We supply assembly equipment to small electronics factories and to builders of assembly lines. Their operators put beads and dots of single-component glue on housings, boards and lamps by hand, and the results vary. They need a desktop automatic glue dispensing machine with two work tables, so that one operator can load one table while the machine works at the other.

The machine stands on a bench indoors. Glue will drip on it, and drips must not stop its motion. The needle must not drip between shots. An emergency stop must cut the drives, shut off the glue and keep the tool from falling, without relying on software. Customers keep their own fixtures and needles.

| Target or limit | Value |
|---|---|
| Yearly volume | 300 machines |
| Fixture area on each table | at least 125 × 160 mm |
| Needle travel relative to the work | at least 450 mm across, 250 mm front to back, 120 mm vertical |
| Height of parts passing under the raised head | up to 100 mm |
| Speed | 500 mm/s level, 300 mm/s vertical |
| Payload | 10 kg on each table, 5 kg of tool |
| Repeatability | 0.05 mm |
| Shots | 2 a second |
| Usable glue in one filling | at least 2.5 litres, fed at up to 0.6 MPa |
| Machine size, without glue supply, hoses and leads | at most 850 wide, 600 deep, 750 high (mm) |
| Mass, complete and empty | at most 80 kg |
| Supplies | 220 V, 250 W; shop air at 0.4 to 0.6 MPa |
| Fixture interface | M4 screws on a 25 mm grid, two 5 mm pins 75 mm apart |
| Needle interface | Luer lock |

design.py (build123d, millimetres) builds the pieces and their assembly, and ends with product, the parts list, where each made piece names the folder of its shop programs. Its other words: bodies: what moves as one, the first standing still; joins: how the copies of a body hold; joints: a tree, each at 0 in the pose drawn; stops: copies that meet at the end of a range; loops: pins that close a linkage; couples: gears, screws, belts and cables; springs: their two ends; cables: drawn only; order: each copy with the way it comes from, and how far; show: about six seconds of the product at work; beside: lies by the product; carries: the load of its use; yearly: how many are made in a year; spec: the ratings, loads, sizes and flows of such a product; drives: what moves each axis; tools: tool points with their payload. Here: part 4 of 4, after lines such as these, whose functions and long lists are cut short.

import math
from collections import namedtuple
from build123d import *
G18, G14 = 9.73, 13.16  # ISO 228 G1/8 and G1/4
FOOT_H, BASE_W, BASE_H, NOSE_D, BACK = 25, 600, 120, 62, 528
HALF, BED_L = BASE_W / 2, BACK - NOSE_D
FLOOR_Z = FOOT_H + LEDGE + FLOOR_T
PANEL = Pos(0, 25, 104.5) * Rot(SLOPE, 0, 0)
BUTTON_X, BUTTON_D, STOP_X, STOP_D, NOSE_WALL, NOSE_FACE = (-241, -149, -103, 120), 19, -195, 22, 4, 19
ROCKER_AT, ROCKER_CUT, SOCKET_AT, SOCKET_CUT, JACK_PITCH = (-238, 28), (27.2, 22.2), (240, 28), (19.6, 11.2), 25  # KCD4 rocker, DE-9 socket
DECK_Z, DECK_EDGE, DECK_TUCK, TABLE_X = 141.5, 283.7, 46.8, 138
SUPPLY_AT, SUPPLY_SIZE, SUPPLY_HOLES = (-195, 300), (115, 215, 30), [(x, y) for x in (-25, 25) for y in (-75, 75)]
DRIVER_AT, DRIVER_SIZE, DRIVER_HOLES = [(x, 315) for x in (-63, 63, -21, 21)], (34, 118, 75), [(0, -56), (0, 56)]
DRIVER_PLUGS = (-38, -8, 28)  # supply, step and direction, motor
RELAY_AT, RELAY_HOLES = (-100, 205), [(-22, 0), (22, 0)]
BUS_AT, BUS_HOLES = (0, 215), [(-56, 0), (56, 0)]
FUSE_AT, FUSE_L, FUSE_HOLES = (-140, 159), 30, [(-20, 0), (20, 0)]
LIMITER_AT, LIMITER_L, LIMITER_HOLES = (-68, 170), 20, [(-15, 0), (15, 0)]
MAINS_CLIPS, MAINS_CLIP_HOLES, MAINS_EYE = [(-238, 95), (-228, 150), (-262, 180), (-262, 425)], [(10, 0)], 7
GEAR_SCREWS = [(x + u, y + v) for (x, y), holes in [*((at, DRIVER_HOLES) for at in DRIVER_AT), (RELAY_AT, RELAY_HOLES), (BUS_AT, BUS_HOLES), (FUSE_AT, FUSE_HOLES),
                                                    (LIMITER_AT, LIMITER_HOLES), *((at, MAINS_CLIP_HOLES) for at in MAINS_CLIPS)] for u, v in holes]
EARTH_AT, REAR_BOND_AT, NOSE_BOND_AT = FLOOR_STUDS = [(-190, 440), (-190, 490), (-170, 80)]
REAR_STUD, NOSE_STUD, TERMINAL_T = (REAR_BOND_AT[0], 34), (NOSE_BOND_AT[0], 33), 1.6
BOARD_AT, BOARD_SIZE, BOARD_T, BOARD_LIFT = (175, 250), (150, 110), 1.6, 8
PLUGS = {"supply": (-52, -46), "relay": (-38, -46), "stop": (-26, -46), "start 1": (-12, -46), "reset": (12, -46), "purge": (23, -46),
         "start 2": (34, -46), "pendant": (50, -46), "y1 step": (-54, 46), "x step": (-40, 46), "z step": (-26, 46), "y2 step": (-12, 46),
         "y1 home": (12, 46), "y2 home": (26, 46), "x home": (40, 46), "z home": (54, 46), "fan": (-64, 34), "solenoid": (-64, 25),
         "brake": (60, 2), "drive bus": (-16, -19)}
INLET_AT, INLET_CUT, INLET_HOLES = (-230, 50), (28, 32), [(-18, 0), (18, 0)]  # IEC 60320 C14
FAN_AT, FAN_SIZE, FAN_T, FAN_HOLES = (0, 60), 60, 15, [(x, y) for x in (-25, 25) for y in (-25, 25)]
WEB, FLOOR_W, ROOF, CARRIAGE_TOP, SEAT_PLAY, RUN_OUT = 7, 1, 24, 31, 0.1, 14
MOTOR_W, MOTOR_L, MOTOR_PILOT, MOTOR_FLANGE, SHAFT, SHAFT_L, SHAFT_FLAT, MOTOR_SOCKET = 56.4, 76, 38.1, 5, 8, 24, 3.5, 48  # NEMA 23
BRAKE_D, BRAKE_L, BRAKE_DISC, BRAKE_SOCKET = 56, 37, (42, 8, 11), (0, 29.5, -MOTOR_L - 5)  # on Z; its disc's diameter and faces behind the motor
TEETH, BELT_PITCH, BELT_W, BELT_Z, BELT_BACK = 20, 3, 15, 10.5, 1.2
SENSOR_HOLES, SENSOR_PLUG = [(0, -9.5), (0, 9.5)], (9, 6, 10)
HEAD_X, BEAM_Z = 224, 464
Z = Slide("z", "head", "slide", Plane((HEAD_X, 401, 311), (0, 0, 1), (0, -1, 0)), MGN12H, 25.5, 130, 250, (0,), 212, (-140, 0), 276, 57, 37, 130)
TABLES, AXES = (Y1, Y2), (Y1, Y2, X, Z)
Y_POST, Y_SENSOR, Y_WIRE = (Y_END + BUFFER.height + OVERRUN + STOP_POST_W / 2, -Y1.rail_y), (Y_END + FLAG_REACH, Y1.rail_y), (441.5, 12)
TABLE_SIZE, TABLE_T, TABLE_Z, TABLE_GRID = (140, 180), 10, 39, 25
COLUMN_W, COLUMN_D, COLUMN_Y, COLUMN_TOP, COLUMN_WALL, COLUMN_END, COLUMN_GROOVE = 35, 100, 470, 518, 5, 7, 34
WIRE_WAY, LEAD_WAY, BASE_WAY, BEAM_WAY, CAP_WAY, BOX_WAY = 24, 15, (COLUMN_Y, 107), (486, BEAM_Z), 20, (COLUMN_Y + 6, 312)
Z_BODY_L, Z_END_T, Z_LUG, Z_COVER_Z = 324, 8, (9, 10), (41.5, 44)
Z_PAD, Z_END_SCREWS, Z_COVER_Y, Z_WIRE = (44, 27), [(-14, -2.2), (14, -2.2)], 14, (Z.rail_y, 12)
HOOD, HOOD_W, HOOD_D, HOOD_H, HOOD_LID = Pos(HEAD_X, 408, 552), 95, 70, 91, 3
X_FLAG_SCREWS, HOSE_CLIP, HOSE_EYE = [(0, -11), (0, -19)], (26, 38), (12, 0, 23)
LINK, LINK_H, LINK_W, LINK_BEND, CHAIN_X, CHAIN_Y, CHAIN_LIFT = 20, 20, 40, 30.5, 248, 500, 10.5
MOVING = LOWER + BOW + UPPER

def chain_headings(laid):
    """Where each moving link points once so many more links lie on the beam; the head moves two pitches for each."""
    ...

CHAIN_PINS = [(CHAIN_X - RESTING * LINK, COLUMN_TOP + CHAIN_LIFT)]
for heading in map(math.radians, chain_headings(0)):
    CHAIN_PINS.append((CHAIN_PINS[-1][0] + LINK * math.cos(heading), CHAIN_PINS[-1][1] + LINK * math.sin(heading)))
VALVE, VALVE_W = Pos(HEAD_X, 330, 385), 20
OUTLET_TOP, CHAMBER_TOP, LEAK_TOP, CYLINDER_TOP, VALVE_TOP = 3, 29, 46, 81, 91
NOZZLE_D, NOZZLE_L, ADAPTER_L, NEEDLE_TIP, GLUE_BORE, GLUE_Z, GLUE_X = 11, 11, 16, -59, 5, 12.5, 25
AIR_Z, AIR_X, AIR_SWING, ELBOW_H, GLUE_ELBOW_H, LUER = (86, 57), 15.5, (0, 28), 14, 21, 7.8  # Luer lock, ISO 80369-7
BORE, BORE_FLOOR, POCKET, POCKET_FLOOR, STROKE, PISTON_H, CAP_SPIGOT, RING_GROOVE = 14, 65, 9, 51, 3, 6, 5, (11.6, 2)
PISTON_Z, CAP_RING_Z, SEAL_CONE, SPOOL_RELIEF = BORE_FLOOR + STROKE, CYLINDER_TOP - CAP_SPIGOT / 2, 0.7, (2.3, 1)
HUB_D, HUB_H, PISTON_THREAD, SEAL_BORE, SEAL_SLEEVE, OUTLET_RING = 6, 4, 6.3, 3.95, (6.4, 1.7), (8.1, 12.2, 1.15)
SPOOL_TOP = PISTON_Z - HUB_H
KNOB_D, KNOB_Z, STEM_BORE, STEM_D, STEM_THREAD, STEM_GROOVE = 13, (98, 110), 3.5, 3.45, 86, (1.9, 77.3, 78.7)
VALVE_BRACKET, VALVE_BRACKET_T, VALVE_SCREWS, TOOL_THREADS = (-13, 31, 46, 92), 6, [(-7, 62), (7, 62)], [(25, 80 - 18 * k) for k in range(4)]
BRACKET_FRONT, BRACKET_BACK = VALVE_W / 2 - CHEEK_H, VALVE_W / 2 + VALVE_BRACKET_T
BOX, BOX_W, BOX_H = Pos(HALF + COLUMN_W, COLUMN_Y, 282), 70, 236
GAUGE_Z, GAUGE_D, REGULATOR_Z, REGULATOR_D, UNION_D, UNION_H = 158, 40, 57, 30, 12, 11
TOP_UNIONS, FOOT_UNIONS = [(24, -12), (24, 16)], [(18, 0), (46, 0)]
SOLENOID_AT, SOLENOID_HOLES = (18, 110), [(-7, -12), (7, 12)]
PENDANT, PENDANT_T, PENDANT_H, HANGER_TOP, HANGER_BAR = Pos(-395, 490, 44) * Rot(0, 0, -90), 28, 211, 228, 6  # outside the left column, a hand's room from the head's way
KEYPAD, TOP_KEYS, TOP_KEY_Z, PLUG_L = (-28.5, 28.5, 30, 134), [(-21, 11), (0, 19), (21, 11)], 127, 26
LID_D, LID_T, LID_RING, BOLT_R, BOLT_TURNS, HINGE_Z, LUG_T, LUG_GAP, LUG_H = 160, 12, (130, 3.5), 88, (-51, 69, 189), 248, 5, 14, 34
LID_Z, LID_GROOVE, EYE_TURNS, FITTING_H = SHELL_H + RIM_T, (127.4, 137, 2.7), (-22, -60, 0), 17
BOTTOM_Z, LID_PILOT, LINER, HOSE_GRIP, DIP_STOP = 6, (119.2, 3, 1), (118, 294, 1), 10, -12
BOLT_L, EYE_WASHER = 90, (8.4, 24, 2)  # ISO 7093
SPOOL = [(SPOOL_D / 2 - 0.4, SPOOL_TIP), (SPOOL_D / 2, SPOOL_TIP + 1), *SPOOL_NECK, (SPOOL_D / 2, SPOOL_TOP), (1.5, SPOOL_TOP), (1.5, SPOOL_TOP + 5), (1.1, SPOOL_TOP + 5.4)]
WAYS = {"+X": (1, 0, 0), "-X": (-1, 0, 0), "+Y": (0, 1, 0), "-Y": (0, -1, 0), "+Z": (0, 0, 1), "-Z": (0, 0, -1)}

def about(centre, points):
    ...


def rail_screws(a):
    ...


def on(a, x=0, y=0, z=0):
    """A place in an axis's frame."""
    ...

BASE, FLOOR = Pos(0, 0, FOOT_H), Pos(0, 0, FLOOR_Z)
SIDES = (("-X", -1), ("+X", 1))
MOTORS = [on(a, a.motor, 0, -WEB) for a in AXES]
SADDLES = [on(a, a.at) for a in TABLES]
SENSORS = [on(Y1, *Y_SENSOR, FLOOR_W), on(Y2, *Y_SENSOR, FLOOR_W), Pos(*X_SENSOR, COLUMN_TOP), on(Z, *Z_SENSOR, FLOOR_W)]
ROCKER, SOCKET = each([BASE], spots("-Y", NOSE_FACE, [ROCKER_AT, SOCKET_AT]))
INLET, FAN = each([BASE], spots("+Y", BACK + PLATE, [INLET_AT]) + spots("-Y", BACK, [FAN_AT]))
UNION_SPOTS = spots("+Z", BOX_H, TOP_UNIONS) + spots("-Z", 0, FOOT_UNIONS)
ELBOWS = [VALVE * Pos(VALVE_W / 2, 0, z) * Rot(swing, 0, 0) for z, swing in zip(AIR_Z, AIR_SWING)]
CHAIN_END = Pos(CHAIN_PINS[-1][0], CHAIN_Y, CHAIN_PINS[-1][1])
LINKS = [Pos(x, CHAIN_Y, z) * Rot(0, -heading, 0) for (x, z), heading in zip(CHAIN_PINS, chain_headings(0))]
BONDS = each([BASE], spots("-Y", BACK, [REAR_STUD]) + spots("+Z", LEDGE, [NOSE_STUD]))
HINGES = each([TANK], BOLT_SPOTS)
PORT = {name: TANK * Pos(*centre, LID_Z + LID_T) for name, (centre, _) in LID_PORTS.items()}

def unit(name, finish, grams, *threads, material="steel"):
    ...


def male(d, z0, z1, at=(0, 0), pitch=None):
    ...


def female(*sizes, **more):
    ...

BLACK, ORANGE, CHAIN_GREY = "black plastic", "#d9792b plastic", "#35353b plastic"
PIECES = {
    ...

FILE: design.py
    "Needle": unit("dispensing needle 16 G, Luer lock", "stainless steel", 1, male(LUER, 0, 5, pitch=2.5), material="stainless steel 304"),
    "Swing bolt": unit(f"eye bolt DIN 444 M8x{BOLT_L}", "stainless steel", 44, male(8, BOLT_L - 30, BOLT_L), material="stainless steel 304"),
    "Eye nut": unit("eye nut DIN 582 M8", "chrome", 48, female(8, 0, 14), material="stainless steel 304"),
    "Outlet fitting": unit("compression union G1/4, 6 mm tube to 8 mm hose", "stainless steel", 30, male(G14, 0, -LID_T - LID_PILOT[1]), material="stainless steel 304"),
    "Tank liner": unit("liner for a pressure pot, 3 litres", "white plastic", 115, material="HDPE"),
    "Strainer": unit("strainer 50 mesh for 6 mm tube", "stainless steel", 8, material="stainless steel 304"),
    "Relief valve": unit("relief valve G1/8, set to 0.69 MPa", "brass", 55, male(G18, 0, -8), material="brass"),
    "Vent valve": unit("hand vent valve G1/8", "#d5232c plastic", 28, male(G18, 0, -8), material="brass"),
    "Filler plug": unit("filler plug M20x1.5 with seal", BLACK, 30, male(20, 0, -10), material="aluminium"),
    "Tank regulator": unit("air regulator G1/4 with 40 mm gauge and push-in inlet, 0 to 0.6 MPa", "black paint", 210, male(G14, 0, -10), material="aluminium"),
}
PIECES["Valve spool"]["threads"] = [male(3, SPOOL_TOP + SPOOL_RELIEF[1], SPOOL[-1][1])]
PIECES["Valve piston"]["threads"] = [female(3, -HUB_H, PISTON_THREAD - HUB_H)]
PIECES["Stroke knob"]["threads"] = [male(5, STEM_THREAD, KNOB_Z[0] - 2)]
PIECES["Valve cap"]["threads"] = [female(5, VALVE_TOP, VALVE_TOP - 7)]

# ======================================================================== bodies, joints and order


def n(name, count, batch=0):
    """The copies of a piece that come in batches of count."""
    return [f"{name}-{batch * count + k + 1}" for k in range(count)]


def put(names, way, travel=30):
    return {"put": [names] if isinstance(names, str) else names, "from": list(WAYS[way] if isinstance(way, str) else way), "travel": travel}


def group(name, first, *steps):
    return {"group": name, "steps": [{"put": [first] if isinstance(first, str) else first}, *steps]}


def at(place):
    return list(place.position)


STATORS, ROTORS = [*n("Stepper motor", 3), "Z stepper motor-1"], [*n("Stepper rotor", 3), "Z stepper rotor-1"]
BELTS = [*n("Y belt", 2), "X belt-1", "Z belt-1"]  # they run with their clamps, but belong to the body that carries their wheels
BUFFERS = [*(n("Buffer", 2, k) for k in range(3)), n("Z buffer", 2)]
LINK_NAMES = [f"chain link {k + 1}" for k in range(MOVING)]
PENDANT_PARTS = ["Pendant-1", "Pendant screen-1", "Pendant keypad-1", "Pendant hanger-1"]


def carried(k):
    """What each carriage has of its drive."""
    return [f"Belt clamp-{k + 1}", f"Clamp plate-{k + 1}", *n("Pinch screw", 2, k), *n("Carrier screw", 2, k), *BUFFERS[k]]


BODIES = {
    "frame": ["Floor plate-1"],
    **{a.moves: [f"Saddle-{k + 1}", f"Table-{k + 1}", *n("Y guide block", 4, k), *n("Saddle screw", 16, k), *n("Table screw", 4, k), f"Home flag-{k + 1}",
                 *n("Table dowel", 2, k), *n("Flag screw", 2, k), *carried(k)] for k, a in enumerate(TABLES)},
    "head": ["X carriage-1", *n("X guide block", 4), *n("Carriage screw", 8), *n("Carriage arm screw", 8), *carried(2), "Z body-1", *n("Z body screw", 2), *n("Z dowel", 2),
             *n("Z end plate", 2), *n("Z end screw", 4), "Head grommet-1", "Z cover-1", *n("Z cover screw", 4), *n("Z rail", 2), *n("Z rail screw", len(rail_screws(Z))), "Tensioner-4",
             STATORS[3], "Z brake-1", *n("Motor screw", 4, 3), *n("Mount washer", 4, 3), *n("Tensioner washer", 2, 3), *n("Tensioner screw", 2, 3), "Idler pin-4",
             *n("Bearing inner ring", 2, 3), "Idler clip-4", "Bearing spacer-4", "Z belt-1", "Stop post-3", "Stop post screw-3", "Home switch-4", *n("Switch screw", 2, 3),
             "Motor hood-1", "Hood floor-1", "Chain bracket-1", *n("Hood screw", 12), "Hood grommet-1", "Hose clip-1", "Hose clip screw-1", "X flag-1", *n("X flag screw", 2),
             *n("X flag nut", 2), "Chain moving end-1", *n("Chain screw", 2, 1)],
    "slide": ["Z slider-1", *n("Z guide block", 2), *n("Slider screw", 8), *carried(3), "Home flag-3", *n("Flag screw", 2, 2), "Tool plate-1",
              *n("Tool plate screw", 8), "Valve bracket-1", *n("Tool dowel", 2), *n("Bracket screw", 2), *n("Valve screw", 2), "Valve outlet-1", "Valve chamber-1",
              "Leak check body-1", "Valve cylinder-1", "Valve cap-1", *n("Tie screw", 4), *n("Valve cap screw", 4), *n("Lip seal", 2), "Valve spring-1", "Piston seal-2",
              *n("Seat seal", 2), "Outlet seal-1", "Rod seal-1", "Stroke knob-1", "Stem seal-1", "Stroke lock nut-1", *n("Air elbow", 2), "Glue elbow-1", "Needle adapter-1", "Needle-1"],
    "spool": ["Valve spool-1", "Valve piston-1", "Piston seal-1"],
    **{f"{a.name} rotor": [ROTORS[k], f"Pulley-{k + 1}", *n("Set screw", 2, k)] for k, a in enumerate(AXES)},
    **{f"{a.name} idler": [f"Idler-{k + 1}", *n("Bearing outer ring", 2, k)] for k, a in enumerate(AXES)},
    **{name: [f"Chain link-{k + 1}"] for k, name in enumerate(LINK_NAMES)},
}


def chain_bends(laid):
    headings = chain_headings(laid)
    return [a - b for a, b in zip([180, *headings], headings)]


JOINTS = [
    *({"name": a.name, "type": "slide", "on": a.on, "moves": a.moves, "at": at(on(a, a.at, 0, a.guide.height)), "axis": list(a.frame.x_dir), "range": list(a.range)} for a in AXES),
    {"name": "valve", "type": "slide", "on": "slide", "moves": "spool", "at": at(VALVE * Pos(0, 0, PISTON_Z)), "axis": [0, 0, -1], "range": [0, STROKE]},
    *({"name": f"{a.name} {wheel}", "type": "hinge", "on": a.on, "moves": f"{a.name} {wheel}", "at": at(on(a, x, 0, BELT_Z)), "axis": list(a.frame.z_dir)}
      for a in AXES for wheel, x in (("rotor", a.motor), ("idler", a.idler))),
    *({"name": name, "type": "hinge", "on": before, "moves": name, "at": at(place), "axis": [0, 1, 0], "range": [-1 - bend, LINK_BEND - bend], "limp": True}
      for name, before, place, bend in zip(LINK_NAMES, ["frame", *LINK_NAMES], LINKS, chain_bends(0))),
]


def bench_work(k):
    """The motor with its pulley, the tensioner with its pin, and the idler with its bearings."""
    a, up = AXES[k], AXES[k].frame.z_dir
    rings = list(zip(n("Bearing inner ring", 2, k), n("Bearing outer ring", 2, k)))
    return [group(f"{a.name} motor", [STATORS[k], ROTORS[k], *(["Z brake-1"] if a is Z else [])], put(f"Pulley-{k + 1}", up, 40),
                  put(f"Set screw-{2 * k + 1}", a.frame.x_dir), put(f"Set screw-{2 * k + 2}", a.frame.y_dir)),
            group(f"{a.name} tensioner", f"Tensioner-{k + 1}", put(f"Idler pin-{k + 1}", up)),
            group(f"{a.name} idler", f"Idler-{k + 1}", put(list(rings[0]), -up), put(f"Bearing spacer-{k + 1}", up), put(list(rings[1]), up))]


def drive_steps(k):
    a, letter, batch = AXES[k], AXES[k].name[0].upper(), k if k < 2 else 0
    up, span = a.frame.z_dir, max(a.blocks) + a.guide.block_l / 2 + 3
    fixings = dict(zip(n(f"{letter} rail screw", len(rail_screws(a)), batch), rail_screws(a)))
    covered = [name for name, (x, _) in fixings.items() if abs(x - a.at) < span]
    slid = {name: list(a.frame.x_dir * -2 * span) for name in n(f"{letter} guide block", 2 * len(a.blocks), batch)}
    return [{"put": [f"@{a.name} tensioner"], "path": [list(up * -32), list(a.frame.x_dir * -60)]},
            put(n("Tensioner washer", 2, k), up, 50), put(n("Tensioner screw", 2, k), up, 50), put(f"@{a.name} idler", up, 50), put(f"Idler clip-{k + 1}", -a.frame.x_dir, 10),
            put(f"@{a.name} motor", -up, 110), put(n("Mount washer", 4, k), -up, 125), put(n("Motor screw", 4, k), -up, 125),
            # the belt goes on with the tensioner slid in; a force gauge then draws the pin out with 85 N (on Z 70 N), and the two screws are tightened
            {"put": [BELTS[k]], "in_place": "wound"},
            put(f"Belt clamp-{k + 1}", up, 50), {"put": [f"Clamp plate-{k + 1}"], "path": [list(a.frame.y_dir * 3), list(up * 40)]}, put(n("Pinch screw", 2, k), a.frame.y_dir, 55),
            *(put([f"{letter} rail-{2 * batch + s + 1}", *n(f"{letter} guide block", len(a.blocks), 2 * batch + s)], up, 50) for s in (0, 1)),
            put([name for name in fixings if name not in covered], up, 50), {**put(covered, up, 50), "aside": slid}]


def carriage(k, name, flag=None, *more):
    along = AXES[k].frame.x_dir
    steps = [] if flag is None else [put(f"Home flag-{flag + 1}", along), put(n("Flag screw", 2, flag), along)]
    return group(f"{AXES[k].name} carriage", name, put(BUFFERS[k][0], -along), put(BUFFERS[k][1], along), *steps, *more)


def y_unit(k):
    name = TABLES[k].name
    return [*bench_work(k), carriage(k, f"Saddle-{k + 1}", k, put(n("Table dowel", 2, k), "+Z")),
            group(f"{name} unit", f"Y bed-{k + 1}", put(f"Stop post-{k + 1}", "+Z"), put(f"Stop post screw-{k + 1}", "+Z", 40), put(f"Bed grommet-{k + 1}", "-Z"),
                  *drive_steps(k), put(f"Home switch-{k + 1}", "+Z"), put(n("Switch screw", 2, k), "+Z"),
                  put(f"@{name} carriage", "+Z", 50), put(n("Saddle screw", 16, k) + n("Carrier screw", 2, k), "+Z"),
                  put(n("Y end block", 2, k), "+Z", 40), put(n("End block screw", 4, k), "+Z", 50)),
            put(n("Bed dowel", 2, k), "+Z"), put(f"@{name} unit", "+Z", 130), put(n("Bed screw", 4, k), "+Z", 50)]


ORDER = [
    {"put": ["Floor plate-1"]},
    put(n("Foot", 4), "-Z"), put(["Power supply-1", *n("Stepper driver", 4), "Stop relay-1", "Terminal block-1", "Fuse holder-1", "Inrush limiter-1", *n("Mains clip", 4),
                                  *n("Earth terminal", 3), *n("Board standoff", 6)], "+Z"),
    put(n("Supply washer", 4), "-Z"), put(n("Supply screw", 4), "-Z"), put(n("Chassis screw", len(GEAR_SCREWS)) + n("Earth screw", 3), "+Z", 90),
    put("Controller board-1", "+Z"), put(n("Board screw", 6), "+Z"),
    put("Left side-1", "-X"), put("Right side-1", "+X"), put(n("Floor dowel", 4), "-Z"), put(n("Floor screw", 8), "-Z"), put(n("Cross dowel", 4), "+Z", 70),
    put(n("Cross member", 2), "+Z", 70), put(n("Cross screw", 8), "+Z", 70), put(n("Corner block", 2), "-Y"), put(n("Corner screw", 4), "-Y"),
    *y_unit(0), *y_unit(1),
    group("nose", "Nose-1", put("Nose earth screw-1", "-Z"), put("Earth terminal-5", "+Z", 15), put("Earth nut-2", "+Z", 15),
          put([*n("Push button", 4), "Stop legend disc-1"], Plane(PANEL).z_dir, 50), put("Emergency stop button-1", Plane(PANEL).z_dir, 60),
          put([*n("Button nut", 4), "Stop nut-1"], -Plane(PANEL).z_dir, 45), put(["Mains switch-1", "Rocker-1"], "-Y"), put("Switch boot-1", "+Y"),
          put("Pendant socket-1", "-Y"), put(n("Jack post", 2), "-Y")),
    put("@nose", "-Y", 80), put(n("Floor screw", 11)[8:], "-Z"),
    *(step for k, (side, _) in enumerate(SIDES) for step in (put(f"Nose cap-{k + 1}", side), put(n("Nose cap screw", 3, k) + n("Nose side screw", 2, k), side),
                                                             put(n("Column dowel", 2, k), side))),
    *bench_work(2), carriage(2, "X carriage-1"),
    group("beam", "Beam-1", *drive_steps(2), put("@x carriage", "-Y", 50), put([*n("Carriage screw", 8), *n("Carriage arm screw", 8), *n("Carrier screw", 2, 2), *n("Z dowel", 2)], "-Y", 40),
          put("Home switch-3", "+Z"), put(n("Switch screw", 2, 2), "+Z"), put("Motor cover-1", "+Y", 40), put(n("Motor cover screw", 4), "+Y", 40),
          put(n("Beam dowel", 2), "-X"), put(n("Beam dowel", 2, 1), "+X")),
    put("Left column-1", "-X"), put(n("Column screw", 4), "-X", 60), put(["Base grommet-2", "Beam grommet-1"], "+X"), put("@beam", "+X"), put(n("Beam screw", 4), "-X", 60),
    put("Right column-1", "+X"), put(n("Column screw", 4, 1) + n("Beam screw", 4, 1), "+X", 60), put("Base grommet-1", "-X"), put("Box grommet-1", "+X"),
    put("Beam cover-1", "-Y"), put(n("Beam cover screw", 4), "-Y"),
    put(["Column cap-1", "Entry cap-1"], "+Z"), put([*n("Column cap screw", 4), "Column grommet-1"], "+Z"),
    *bench_work(3), carriage(3, "Z slider-1", 2),
    group("z body", "Z body-1", put("Stop post-3", "-Y", 50), put("Stop post screw-3", "-Y", 50)),
    put("@z body", "-Y"), put(n("Z body screw", 2), "-Y", 50), *drive_steps(3),
    put("Home switch-4", "-Y", 40), put(n("Switch screw", 2, 3), "-Y", 40), put("@z carriage", "-Y", 50),
    put([*n("Slider screw", 8), *n("Carrier screw", 2, 3)], "-Y", 50),
    put("Z end plate-1", "-Z"), put(n("Z end screw", 2), "-Z"), group("z top", "Z end plate-2", put("Head grommet-1", "-Z")), put("@z top", "+Z"), put(n("Z end screw", 2, 1), "+Z"),
    put("Z cover-1", "-Y"), put(n("Z cover screw", 4), "-Y"),
    group("tool plate", "Tool plate-1", put(n("Tool dowel", 2), "-Y")), put("@tool plate", "-Y"), put(n("Tool plate screw", 8), "-Y"),
    group("hood floor", "Hood floor-1", put(n("X flag nut", 2), "+Z")),
    group("hood", "Motor hood-1", put("@hood floor", "-Z"), put("X flag-1", "-Z"), put(n("Hood screw", 4) + n("X flag screw", 2), "-Z")),
    put("@hood", "+Y", 130), put(n("Hood screw", 2, 5), "+Y", 90),
    # the Z motor is plugged in from above before the hood's lid goes on
    group("hood lid", "Chain bracket-1", put(["Hood grommet-1", "Hose clip-1"], "+Z"), put("Hose clip screw-1", "+Z", 40), put("Chain moving end-1", "-Z"), put(n("Chain screw", 2, 1), "-Z")),
    put("@hood lid", "+Z"), put(n("Hood screw", 4, 1) + n("Hood screw", 2, 4), "+Z"),
    put("Chain fixed end-1", "+Y", 50), put(n("Chain screw", 2), "+Z"), *({"put": [name], "in_place": "opened"} for name in n("Chain link", MOVING)),
    put([*n("Side deck", 2), "Middle deck-1"], "+Y", 480),
    group("rear panel", "Rear panel-1", put("Mains inlet-1", "+Y", 60), put("Fan-1", "-Y"), put([*n("Inlet screw", 2), *n("Fan screw", 4), "Earth screw-4"], "+Y"),
          put("Earth terminal-4", "-Y"), put([*n("Inlet nut", 2), *n("Fan nut", 4), "Earth nut-1"], "-Y", 50)),
    put("@rear panel", "+Y", 60), put(n("Rear screw", 4) + n("Deck earth washer", 3), "+Y"), put(n("Deck screw", 3), "+Y"),
    *(step for k in range(4) for step in (put(f"Y end plate-{k + 1}", "+Z"), put(n("End plate screw", 2, k), ("-Y", "+Y")[k % 2], 15))),
    put(n("Y cover", 2), "+Z"), *(put(n("Y cover screw", 2, k), ("-Y", "+Y")[k % 2]) for k in range(4)), put(n("Table", 2), "+Z"), put(n("Table screw", 8), "+Z"),
    group("spool", "Valve spool-1", put("Valve piston-1", "+Z"), put("Piston seal-1", "+Z")),
    group("knob", "Stroke knob-1", put("Stroke lock nut-1", "-Z"), put("Stem seal-1", "-Z")),
    group("valve cap", "Valve cap-1", put("Piston seal-2", "-Z"), put("@knob", "+Z")),
    group("chamber", "Valve chamber-1", put("Seat seal-1", "-Z"), put("Lip seal-1", "-Z"), put("Seat seal-2", "+Z"), put("Lip seal-2", "+Z")),
    group("outlet", "Valve outlet-1", put("Outlet seal-1", "+Z")),
    group("valve", "Valve cylinder-1", put("Valve spring-1", "+Z", 40), put("@spool", "+Z", 90), put("@valve cap", "+Z"), put(n("Valve cap screw", 4), "+Z", 40),
          put("Rod seal-1", "-Z", 60), put("Leak check body-1", "-Z", 60), put("@chamber", "-Z", 40), put("@outlet", "-Z"), put(n("Tie screw", 4), "-Z", 70),
          put("Needle adapter-1", "-Z"), put("Needle-1", "-Z"), put(["Glue elbow-1", *n("Air elbow", 2)], "+X"), put("Valve bracket-1", "+Y"), put(n("Valve screw", 2), "+Y")),
    put("@valve", "-Y"), put(n("Bracket screw", 2), "-Y", 40),
    put("Air box-1", "+X"), put(n("Air box screw", 4), "+X", 80),
    {"put": ["Air regulator-1"], "path": [[0, 4, 0], [0, 22, 0], [70, 0, 0]]}, put("Regulator nut-1", "-Y"), put(["Air gauge-1", "Gauge dial-1"], "-Y", 50),
    {"put": ["Gauge nut-1"], "path": [[0, 36, 0], [70, 0, 0]]}, put("Solenoid valve-1", "+X", 80), put(n("Solenoid screw", 2), "+X", 80),
    put(n("Bulkhead union", 2), "+Z"), put(n("Bulkhead union", 2, 1), "-Z", 20), put(n("Union nut", 2), "-Z", 20), put(n("Union nut", 2, 1), "+Z", 20),
    group("box lid", "Air box lid-1", put(n("Lid nut", 2), "-Z"), put(n("Lid nut", 2, 1), "+Z")), put("@box lid", "+X"), put(n("Lid screw", 2), "+Z"), put(n("Lid screw", 2, 1), "-Z"),
    put("Pendant hook-1", "-X"), put(n("Hook screw", 2), "-X"), put("Hook tip screw-1", "+Z"),
    group("pendant", PENDANT_PARTS, put("Pendant plug-2", "-Z", 10)), {"put": ["@pendant"], "path": [[0, 0, 5], [-40, 0, 0]]}, put("Pendant plug-1", "-Y"),
    group("lid", "Tank lid-1", put("Tank regulator-1", "+Z"), put("Outlet fitting-1", "+Z"), put("Dip tube-1", "-Z"), put("Strainer-1", "-Z"),
          put(["Relief valve-1", "Vent valve-1", "Filler plug-1"], "+Z")),
    group("tank", "Tank shell-1", put("Tank bottom-1", "-Z"), put("Tank rim-1", "+Z"), *(put(n("Tank lug", 2, k), Plane(p).x_dir) for k, p in enumerate(HINGES)),
          *(step for k, p in enumerate(HINGES) for step in (put(f"Swing bolt-{k + 1}", Plane(p).x_dir), put(f"Hinge pin-{k + 1}", -Plane(p).y_dir, 40),
                                                            put(f"Hinge clip-{k + 1}", "+Z", 15))),
          put("Tank liner-1", "+Z", 330), put("Lid seal-1", "+Z"), put("@lid", "+Z", 330), put(n("Eye nut washer", 3), "+Z", 15), put(n("Eye nut", 3), "+Z", 15)),
    put("@tank", "+X", 100),
]

# ======================================================================== cables and hoses


def laid(d, *corners, body="frame"):
    """Points and headings along straight runs between corners, which are rounded to 3.3 diameters."""
    points = [Vector(c.position if isinstance(c, Location) else c) for c in corners]
    ways = [(b - a).normalized() for a, b in zip(points, points[1:])]
    through = [(points[0], ways[0])]
    for p, a, b in zip(points[1:], ways, ways[1:]):
        reach = 3.3 * d * math.tan(math.radians(a.get_angle(b)) / 2)
        through += [(p - a * reach, a), (p + b * reach, b)]
    through.append((points[-1], ways[-1]))
    return [[body, list(p), list(way)] for (p, way), (before, _) in zip(through, [(points[-1], 0), *through]) if (p - before).length > 0.5]


def cable(d, finish, *through):
    return {"d": d, "finish": finish, "through": [p for run in through for p in run]}


def wire(d, finish, *corners):
    return cable(d, finish, laid(d, *corners))


def plug(name, high):
    """Down from a height into one of the board's sockets."""
    x, y = about(BOARD_AT, [PLUGS[name]])[0]
    return (x, y, high), (x, y, FLOOR_Z + BOARD_LIFT + BOARD_T)


def driver(k, socket, high):
    x, y = DRIVER_AT[k][0], DRIVER_AT[k][1] + DRIVER_PLUGS[socket]
    return (x, y, FLOOR_Z + DRIVER_SIZE[2]), (x, y, high)


def terminal(k, y):
    """Out of the supply's terminal k (L, N, earth, three minus, three plus), forward to y."""
    x = SUPPLY_AT[0] + 9.5 * (k - 4)
    return (x, SUPPLY_AT[1] - SUPPLY_SIZE[1] / 2, WIRE_Z), (x, y, WIRE_Z)


def clipped(k, way, x, z=0):
    """Through mains clip k toward way in y, (x, z) off its eye's middle."""
    return [(MAINS_CLIPS[k][0] + x, MAINS_CLIPS[k][1] + way * y, FLOOR_Z + MAINS_EYE + z) for y in (-12, 12)]


def in_chain(y, out=0):
    """Through the chain from its fixed end, y off its middle and out toward the outside of its bow."""
    inside = [(name, place * Pos(LINK / 2, y, out)) for name, place in zip(LINK_NAMES, LINKS)]
    return [["frame", [CHAIN_X + 14, CHAIN_Y + y, COLUMN_TOP + CHAIN_LIFT - out], [-1, 0, 0]], *([name, at(p), list(Plane(p).x_dir)] for name, p in inside),
            ["head", at(CHAIN_END * Pos(20, y, out)), [1, 0, 0]]]


def up_column(x, y, high, lift=0):
    """From the base up the right column and out of its cap, (x, y) off the cap grommet's middle and lift over the base grommet's."""
    x, z = x + HALF + COLUMN_W / 2, BASE_WAY[1] + lift
    return (240, COLUMN_Y + y, z), (x, COLUMN_Y + y, z), (x, COLUMN_Y + y, 160), (x, COLUMN_Y + CAP_WAY + y, 290), (x, COLUMN_Y + CAP_WAY + y, high)


def air_line(k, y, peak):
    """From the air box through the chain and over the head to one of the valve's elbows; it bows forward for the Z stroke."""
    union, mouth = (BOX * UNION_SPOTS[k] * Pos(0, 0, UNION_H)).position, ELBOWS[k] * Pos(AIR_X - VALVE_W / 2, 0, ELBOW_H)
    start = [["frame", list(union), [0, 0, 1]], ["frame", [union.X - 26, (2 * union.Y + CHAIN_Y + y) / 3, 554], [-1, (CHAIN_Y + y - union.Y) / 70, 0]]]
    over = [["head", [HEAD_X + 18, CHAIN_Y + y, CHAIN_PINS[-1][1]], [1, 0, 0]], ["head", [HEAD_X + 40 + 7 * k, CHAIN_Y + y, 655], [0, 0, 1]],
            ["head", [HEAD_X + 22 + 7 * k, 440, peak], [-0.1, -1, 0]], ["head", [HEAD_X + 34 + 8 * k, 290, 648], [0.2, -1, -0.45]],
            ["slide", [HEAD_X + 52 + 8 * k, 204, 574], [0, 0, -1]], ["slide", [HEAD_X + 34 + 7 * k, 263 - 8 * k, 526 - 14 * k], [-0.35, 1, -0.3 - 0.5 * k]],
            ["slide", at(mouth), list(-Plane(mouth).z_dir)]]
    return cable(6, HOSE, start, in_chain(y), over)


def in_box(*corners):
    return wire(4, "blue plastic", *(BOX * Pos(c) for c in corners))


WIRE_Z, LEAD, HOSE, EARTH = FLOOR_Z + 15, "black rubber", "#e3e8f6 plastic", "#9ab520 plastic"
INLET_BACK, ROCKER_BACK, CHAIN_TOP = INLET * Pos(0, 0, -45), ROCKER * Pos(0, 0, -22), CHAIN_PINS[-1][1]
CORES, BRAKE_PLUG = ((-1, "brown plastic"), (1, "blue plastic")), (MOTORS[3] * Rot(0, 0, 180) * Pos(BRAKE_SOCKET)).position
MOTOR_PLUGS = [(p * Pos(s * (MOTOR_W / 2 + 5), 0, -MOTOR_SOCKET)).position for p, s in zip(MOTORS, (-1, -1, -1, 1))]

# Rails:  220 V 1.2 A   inlet with fuse and filter -> two-pole rocker -> power supply, in double-insulated cores with sleeved ends, clipped to the floor
#         earth         inlet -> its own stud in the floor -> supply; nose, rear panel and the 0 V rail have a wire each, the decks a screw with a
#                       toothed washer in the rear panel, and the sides are bolted on bare ledges
#         24 V 14.6 A   supply -> stop relay's contact -> inrush limiter (0.1 ohm) -> terminal block -> four drivers (3 A a phase, 1.5 mm2)
#                       supply -> 2 A fuse -> board, 1 A fuse
#         5 V 0.5 A and 3.3 V 0.1 A on the board, for step signals, home switches, pendant and logic
# Motors: y1, y2, x, z on drivers 1 to 4, four cores of 0.75 mm2; x climbs the left column, z the right one and the chain
# Inputs: four home switches, three cores each, and four buttons and the drive bus, two cores each, to the board's sockets of their names
#         the leads of motors, brake and home switches have a keyed plug at each end, which passes their grommets
#         at the board each kind of lead has a plug of its own series or pin count; like plugs have like pins
# Stop:   its closed contact feeds the relay's coil, the Z brake and the solenoid, and enables the step buffer: with no firmware it cuts the drivers
#         and their steps, brakes Z and shuts the valve. On reset the board pulls the relay in only if the drive bus has fallen, and lifts the brake
#         only when the bus is up again and the motor holds
# Loads:  Z brake 24 V 5 W by the right column and the chain, solenoid 24 V 3 W, relay coil 24 V 1 W and fan 24 V 2 W, two cores each, from the board
# Air:    shop air plugs in under the box -> regulator and gauge -> solenoid valve -> two tubes to the glue valve; the exhaust leaves by the second union
#         the tank's regulator has its own plug for shop air; pipe threads go in with sealant
CABLES = [
    *(wire(2.5, colour, INLET_BACK * Pos(7 * s, 0, 0), (INLET_AT[0] + 7 * s, 472, 75), *clipped(3, -1, 1.3 * s), *clipped(2, -1, 1.3 * s), *clipped(0, -1, 1.3 * s, 1.3),
           ROCKER_BACK * Pos(7 * s, 6, -20), ROCKER_BACK * Pos(7 * s, 6, 0)) for s, colour in CORES),
    *(wire(2.5, colour, *terminal(k, 182), *clipped(1, -1, 1.3 * s), *clipped(0, -1, 1.3 * s, -1.3), ROCKER_BACK * Pos(7 * s, -5, -20), ROCKER_BACK * Pos(7 * s, -5, 0))
      for k, (s, colour) in enumerate(CORES)),
    wire(2.5, EARTH, *terminal(3, 130), (-200, NOSE_BOND_AT[1], FLOOR_Z + 1.5), FLOOR * Pos(NOSE_BOND_AT) * Pos(-5, 0, 1.5)),
    wire(2.5, EARTH, INLET_BACK * Pos(0, 8, 0), (INLET_AT[0], 462, 67), (EARTH_AT[0] - 22, EARTH_AT[1], FLOOR_Z + 1.5), FLOOR * Pos(EARTH_AT) * Pos(-5, 0, 1.5)),
    wire(2.5, EARTH, *terminal(2, 178), (-214, 178, 76), (-214, 418, 76), (-165, 418, 60), (-168, EARTH_AT[1], FLOOR_Z + 1.5), FLOOR * Pos(EARTH_AT) * Pos(5, 0, 1.5)),
    wire(2.5, EARTH, FLOOR * Pos(REAR_BOND_AT) * Pos(0, 5, 1.5), (REAR_STUD[0], BACK - 1.5, FLOOR_Z + 1.5), (REAR_STUD[0], BACK - 1.5, FOOT_H + REAR_STUD[1] - 5)),
    wire(2.5, EARTH, FLOOR * Pos(NOSE_BOND_AT) * Pos(5, 0, 1.5), (-128, NOSE_BOND_AT[1], FLOOR_Z + 1.5), (-128, NOSE_STUD[1], 47), BONDS[1] * Pos(16, 0, 1.5), BONDS[1] * Pos(5, 0, 1.5)),
    wire(3.5, "red plastic", *terminal(8, 170), (RELAY_AT[0] - 8, 170, WIRE_Z), (RELAY_AT[0] - 8, RELAY_AT[1] - 18, WIRE_Z)),
    wire(3.5, "red plastic", (RELAY_AT[0] + 8, RELAY_AT[1] - 18, WIRE_Z), (RELAY_AT[0] + 8, LIMITER_AT[1], WIRE_Z), (LIMITER_AT[0] - LIMITER_L / 2, LIMITER_AT[1], WIRE_Z)),
    wire(3.5, "red plastic", (LIMITER_AT[0] + LIMITER_L / 2, LIMITER_AT[1], WIRE_Z), (-45, LIMITER_AT[1], WIRE_Z), (-45, BUS_AT[1] - 11, WIRE_Z)),
    wire(3, LEAD, (BUS_AT[0], BUS_AT[1] + 11, WIRE_Z), (BUS_AT[0], 242, WIRE_Z), (70, 242, 72), *plug("drive bus", 72)),
    wire(3.5, BLACK, *terminal(4, 148), (20, 148, WIRE_Z - 8), (45, 170, WIRE_Z), (45, BUS_AT[1] - 11, WIRE_Z)),
    wire(4, LEAD, *terminal(5.5, FUSE_AT[1]), (FUSE_AT[0] - FUSE_L / 2, FUSE_AT[1], WIRE_Z)),
    wire(4, LEAD, (FUSE_AT[0] + FUSE_L / 2, FUSE_AT[1], WIRE_Z), (10, FUSE_AT[1], WIRE_Z + 4), (100, 165, 80), *plug("supply", 80)),
    wire(3, LEAD, FLOOR * Pos(*RELAY_AT, 28), (*RELAY_AT, 88), *plug("relay", 88)),
    *(wire(4, LEAD, *driver(k, 0, 132), (0.6 * x, BUS_AT[1], 132), (0.6 * x, BUS_AT[1], FLOOR_Z + 18)) for k, (x, _) in enumerate(DRIVER_AT)),
    *(wire(3, "grey plastic", *driver(k, 1, 126), (DRIVER_AT[k][0] + 18, y, 126), (84, y, 126), (102, y, z), *plug(f"{a.name} step", z))
      for k, (a, y, z) in enumerate(zip(AXES, (287, 299, 291, 295), (108, 123, 113, 118)))),
    *(wire(6, LEAD, *driver(k, 2, 136), (DRIVER_AT[k][0], 384, 136), (DRIVER_AT[k][0], 440, 136), (DRIVER_AT[k][0], 440, 58), (s * 95, 395, 58), (s * 95, 350, 70),
           (s * TABLE_X, 350, MOTOR_PLUGS[k].Z), MOTOR_PLUGS[k]) for k, s in enumerate((-1, 1))),
    wire(6, LEAD, *driver(2, 2, 136), (-21, 450, 136), (-50, 494, 120), (-190, 494, 120), (-235, *BASE_WAY), (-318, *BASE_WAY), (-318, COLUMN_Y, 300), (-318, BEAM_WAY[0], 400),
         (-318, *BEAM_WAY), (100, *BEAM_WAY), (190, MOTOR_PLUGS[2].Y, BEAM_Z), MOTOR_PLUGS[2]),
    cable(6, LEAD, laid(6, *driver(3, 2, 136), (21, 450, 136), (50, 494, 120), (190, 494, 120), *up_column(2, 3, 539), (292, CHAIN_Y - 6, 534)), in_chain(-5),
          laid(6, (HEAD_X + 16, CHAIN_Y - 5, CHAIN_TOP), (HEAD_X + 38, CHAIN_Y - 5, CHAIN_TOP), (HEAD_X + 38, CHAIN_Y - 5, 672), (HEAD_X, MOTOR_PLUGS[3].Y, 672), MOTOR_PLUGS[3], body="head")),
    *(wire(3, LEAD, SENSORS[k] * Pos(SENSOR_PLUG), SENSORS[k] * Pos(SENSOR_PLUG) * Pos(13, 0, 0), on(a, *Y_WIRE, FLOOR_W + 10), on(a, *Y_WIRE, z - a.frame.origin.Z),
           (x, 504, z), (x, 424, z), (185 + 14 * k, 380, z), *plug(f"{a.name} home", z)) for k, (a, x, z) in enumerate(zip(TABLES, (-72, 72), (77, 73.5)))),
    wire(3, LEAD, *plug("x home", 80)[::-1], (213, 430, 80), *up_column(0, -5, 534), SENSORS[2] * Pos(SENSOR_PLUG) * Pos(8, 0, 0), SENSORS[2] * Pos(SENSOR_PLUG)),
    cable(3, LEAD, laid(3, *plug("z home", 80)[::-1], (222, 430, 80), *up_column(-4, -1, 532), (295, CHAIN_Y - 11, 530)), in_chain(-11),
          laid(3, (HEAD_X + 14, CHAIN_Y - 11, CHAIN_TOP), (HEAD_X + 27, CHAIN_Y - 11, CHAIN_TOP), (HEAD_X + 27, CHAIN_Y - 11, 655), (HEAD_X - Z_WIRE[0], 470, 655),
               on(Z, Z_BODY_L + 20, *Z_WIRE), on(Z, Z_BODY_L - 5, *Z_WIRE), SENSORS[3] * Pos(SENSOR_PLUG) * Pos(5, 0, 0), SENSORS[3] * Pos(SENSOR_PLUG), body="head")),

    cable(3, LEAD, laid(3, *plug("brake", 76)[::-1], (244, 278, 76), (244, 425, 76), (215, 450, 100), *up_column(-4.5, 3, 536, 6), (295, CHAIN_Y - 11, 534)), in_chain(-11, -3.5),
          laid(3, (HEAD_X + 8, BRAKE_PLUG.Y, CHAIN_TOP - 3.5), (BRAKE_PLUG.X + 12, BRAKE_PLUG.Y, CHAIN_TOP - 3.5), BRAKE_PLUG + (12, 0, 0), BRAKE_PLUG, body="head")),
    wire(3, LEAD, *plug("solenoid", 84)[::-1], (236, 278, 84), (236, 430, 84), *up_column(7, -8, 0)[:3], (317, BOX_WAY[0], 280), (317, *BOX_WAY),
         (BOX.position.X + 12, *BOX_WAY), BOX * Pos(11, *SOLENOID_AT) * Pos(0, -7, -52)),
    wire(3, LEAD, FAN * Pos(28, -18, FAN_T), (28, 400, 67), (100, 390, 67), *plug("fan", 72)),
    *(wire(3, LEAD, BASE * PANEL * Pos(x, 0, -deep), BASE * PANEL * Pos(x, 0, -58), (x, 92, 72 + 3 * k), (BOARD_AT[0] + PLUGS[name][0], 110, 72 + 3 * k), *plug(name, 72 + 3 * k))
      for k, (name, x, deep) in enumerate([*zip(("start 1", "reset", "purge", "start 2"), BUTTON_X, [30] * 4), ("stop", STOP_X, 41)])),
    wire(4, "grey plastic", SOCKET * Pos(0, 0, -9), (SOCKET_AT[0], 100, 53), (223, 160, 76), *plug("pendant", 76)),
    cable(5, ORANGE, [["frame", at(SOCKET * Pos(0, 0, 6 + PLUG_L)), [0, -1, 0]], ["frame", [226, -48, 26], [-0.6, -0.5, -0.8]], ["frame", [162, -58, 2.5], [-1, 0.4, 0]],
                      ["frame", [50, -14, 2.5], [-1, 0.35, 0]], ["frame", [-80, 20, 2.5], [-1, 0.1, 0]], ["frame", [-220, 26, 2.5], [-1, 0, 0]], ["frame", [-310, 26, 2.5], [-1, 0, 0]],
                      ["frame", [PENDANT.position.X, 111, 2.5], [0, 1, 0]], ["frame", [PENDANT.position.X, 314, 2.5], [0, 1, 0]],
                      ["frame", [PENDANT.position.X, PENDANT.position.Y - 16, 2.5], [0, 1, 0]], ["frame", at(PENDANT * Pos(0, 0, -PLUG_L)), [0, 0, 1]]]),
    in_box((46, 0, 18), (46, 0, 26), (46, 30, 46), (46, 30, 70), (46, 3, 70)),
    in_box((18, 0, 18), (18, 0, 26), (8, -12, 44), (11, -12, 100), (11, SOLENOID_AT[0] - 13.5, 100)),
    in_box((30, -20, 77), (30, -20, 92), (11, -30, 104), (11, -22, 122), (11, SOLENOID_AT[0] - 13.5, 122)),
    in_box((45, -20, 77), (45, -20, 100), (35, 10, 130), (35, 10, GAUGE_Z), (35, -16, GAUGE_Z)),
    *(in_box((11, SOLENOID_AT[0] + y, 143), (11, SOLENOID_AT[0] + y, 165), (*union, 198), (*union, BOX_H - 18)) for y, union in zip((-6, 6), TOP_UNIONS)),
    air_line(0, 3, 690),
    air_line(1, 10, 684),
    # the glue hose bows back far enough for the whole of X, and forward for the whole of Z
    cable(8, HOSE, [*(["frame", at(PORT["outlet"] * Pos(0, 0, z)), [0, 0, 1]] for z in (FITTING_H - HOSE_GRIP, FITTING_H)),
                    ["frame", [517, 500, 417], [-0.25, 1, 0.7]], ["frame", [458, 695, 488], [-0.5, 1, 0.45]],
                    ["frame", [361, 835, 567], [-1, 0, 0.85]], ["frame", [305, 705, 625], [-0.22, -1, 0.28]], ["frame", [289, 520, 650], [-0.25, -1, 0.2]],
                    ["head", at(HOOD * Pos(*HOSE_CLIP, HOOD_H + HOOD_LID) * Pos(HOSE_EYE)), [-0.15, -1, 0.1]], ["head", [HEAD_X + 50, 302, 655], [0.2, -1, -0.3]],
                    ["slide", [HEAD_X + 74, 193, 586], [0.1, -0.4, -1]], ["slide", [HEAD_X + 59, 224, 500], [-0.3, 0.9, -1]],
                    ["slide", at(VALVE * Pos(GLUE_X, 0, GLUE_Z + GLUE_ELBOW_H)), [0, 0, -1]]]),
]



def traverse(start, end, seconds, **also):
    """The head moves by two chain pitches a step, and the chain rolls on by one link."""
    way = 1 if end > start else -1
    rolled = lambda k: {name: now - drawn for name, now, drawn in list(zip(LINK_NAMES, chain_bends(k), chain_bends(0)))[1:-1]}
    return [{"move": {"x": -2 * LINK * k, **rolled(k), **{joint: a + (b - a) * (k - start) / (end - start) for joint, (a, b) in also.items()}},
             "seconds": seconds / abs(end - start), "steady": True} for k in range(start + way, end + way, way)]


def bead(table, start):
    """A closed bead of 80 x 80, with the needle 1 mm over the table."""
    return [{"move": {"z": Z.range[0] + 1}, "seconds": 0.7}, {"move": {"valve": STROKE}, "seconds": 0.1}, *traverse(start, start + 2, 0.4), {"move": {table: 72}, "seconds": 0.4},
            *traverse(start + 2, start, 0.4), {"move": {table: -8}, "seconds": 0.4}, {"move": {"valve": 0}, "seconds": 0.1}, {"move": {"z": 0}, "seconds": 0.7}]


product = {
    "name": "Desktop glue dispensing robot with two tables",
    "yearly": 300,
    "pieces": PIECES,
    "bodies": BODIES,
    "joins": [
        *([pin, bar, "press"] for pin, bar in zip(n("Idler pin", 4), n("Tensioner", 4))),
        *([name, "Hood floor-1", "press"] for name in n("X flag nut", 2)),
        *([name, "Air box lid-1", "press"] for name in n("Lid nut", 4)),
        *([name, f"Idler-{k + 1}", "press"] for k in range(4) for name in n("Bearing outer ring", 2, k)),
        *([name, side, "press"] for k, side in enumerate(("Left side-1", "Right side-1")) for pin in ("Column dowel", "Floor dowel", "Cross dowel") for name in n(pin, 2, k)),
        *([name, bar, "press"] for name, bar in zip(n("Bed dowel", 4), 2 * n("Cross member", 2))),
        *([name, f"Saddle-{k + 1}", "press"] for k in range(2) for name in n("Table dowel", 2, k)),
        *([name, "Tool plate-1", "press"] for name in n("Tool dowel", 2)),
        *([name, "Beam-1", "press"] for name in n("Beam dowel", 4)),
        *([name, "X carriage-1", "press"] for name in n("Z dowel", 2)),
        ["Mains switch-1", "Nose-1", "snap"],
        ["Switch boot-1", "Mains switch-1", "press"],
        ["Pendant hanger-1", "Pendant hook-1", "rests"],
        ["Tank liner-1", "Tank bottom-1", "rests"],
        *([name, "Tank shell-1", "weld"] for name in ["Tank bottom-1", "Tank rim-1", *n("Tank lug", 6)]),  # TIG, all round
        ["Dip tube-1", "Outlet fitting-1", "crimp"],  # the fitting's lower nut squeezes a ferrule onto the tube
        ["Strainer-1", "Dip tube-1", "crimp"],  # the strainer's spring collar grips the tube
    ],
    # the ranges of X, Y and Z are the controller's; the buffers meet posts, end pieces or columns just beyond them
    "joints": JOINTS,
    "stops": [{"joint": "valve", "at": 0, "between": ["Valve piston-1", "Stroke knob-1"]}, {"joint": "valve", "at": STROKE, "between": ["Valve piston-1", "Valve cylinder-1"]}],
    "loops": [{"between": [LINK_NAMES[-1], "head"], "at": at(CHAIN_END), "axis": [0, 1, 0]}],
    "couples": [couple for k, a in enumerate(AXES) for couple in (
        {"follows": f"{a.name} rotor", "drive": a.name, "ratio": -360 / (TEETH * BELT_PITCH), "between": [f"Pulley-{k + 1}", f"Belt clamp-{k + 1}"], "belt": BELTS[k]},
        {"follows": f"{a.name} idler", "drive": f"{a.name} rotor", "between": [f"Idler-{k + 1}", f"Pulley-{k + 1}"], "belt": BELTS[k]})],
    "springs": [{"copy": "Valve spring-1", "from": ["slide", at(VALVE * Pos(0, 0, POCKET_FLOOR))], "to": ["spool", at(VALVE * Pos(0, 0, PISTON_Z))]}],
    # at the pulley's 9.55 pitch radius: 2 N m holding, 1.0 at 500 rpm on X and Y, 1.2 at 300 rpm on Z; the valve's piston at 0.4 and 0.6 MPa, before its spring
    # the Z slide weighs 62 N with its payload, and the brake holds 157 N
    "drives": [*({"joint": a.name, "by": [STATORS[k], ROTORS[k]], "rated": 105, "peak": 205, "speed": 500} for k, a in enumerate(AXES[:3])),
               {"joint": "z", "by": [STATORS[3], ROTORS[3]], "rated": 125, "peak": 205, "speed": 300, "brake": True},
               {"joint": "valve", "by": ["Valve cylinder-1", "Valve piston-1"], "rated": 60, "peak": 90, "speed": 100}],
    "tools": [{"on": "Tool plate-1", "at": at(VALVE * Pos(0, BRACKET_BACK, VALVE_SCREWS[0][1])), "payload_kg": 5},
              *({"on": f"Table-{k + 1}", "at": at(p * Pos(0, 0, TABLE_Z + TABLE_T)), "payload_kg": 10} for k, p in enumerate(SADDLES))],
    "carries": [{"on": [name], "newtons": 100} for name in n("Table", 2)],
    "beside": ["Tank shell-1"],  # the tank stands on the bench, joined to the robot by its hose alone
    "cables": CABLES,
    "order": ORDER,
    "show": [*traverse(0, 1, 0.4, y1=(0, -170), y2=(0, -8)), *bead("y2", 1), *traverse(1, 8, 0.8, y1=(-170, -8), y2=(-8, -170)), *bead("y1", 8),
             *traverse(8, 0, 0.9, y1=(-8, 0), y2=(-170, 0))],
    "spec": {
        "grams": 72000,
        "volts": 220,
        "watts": 250,
        "flows": [{"of": "glue", "bar": 6, "in": at(VALVE * Pos(GLUE_X, 0, GLUE_Z + GLUE_ELBOW_H - 2)), "out": at(VALVE * Pos(0, 0, NEEDLE_TIP + 1)),
                   "open": {"valve": STROKE}, "shut": {"valve": 0}, "bore": 0.8}],
        "loads": [{"in": "Tank shell-1", "bar": 6.9}],
    },
}
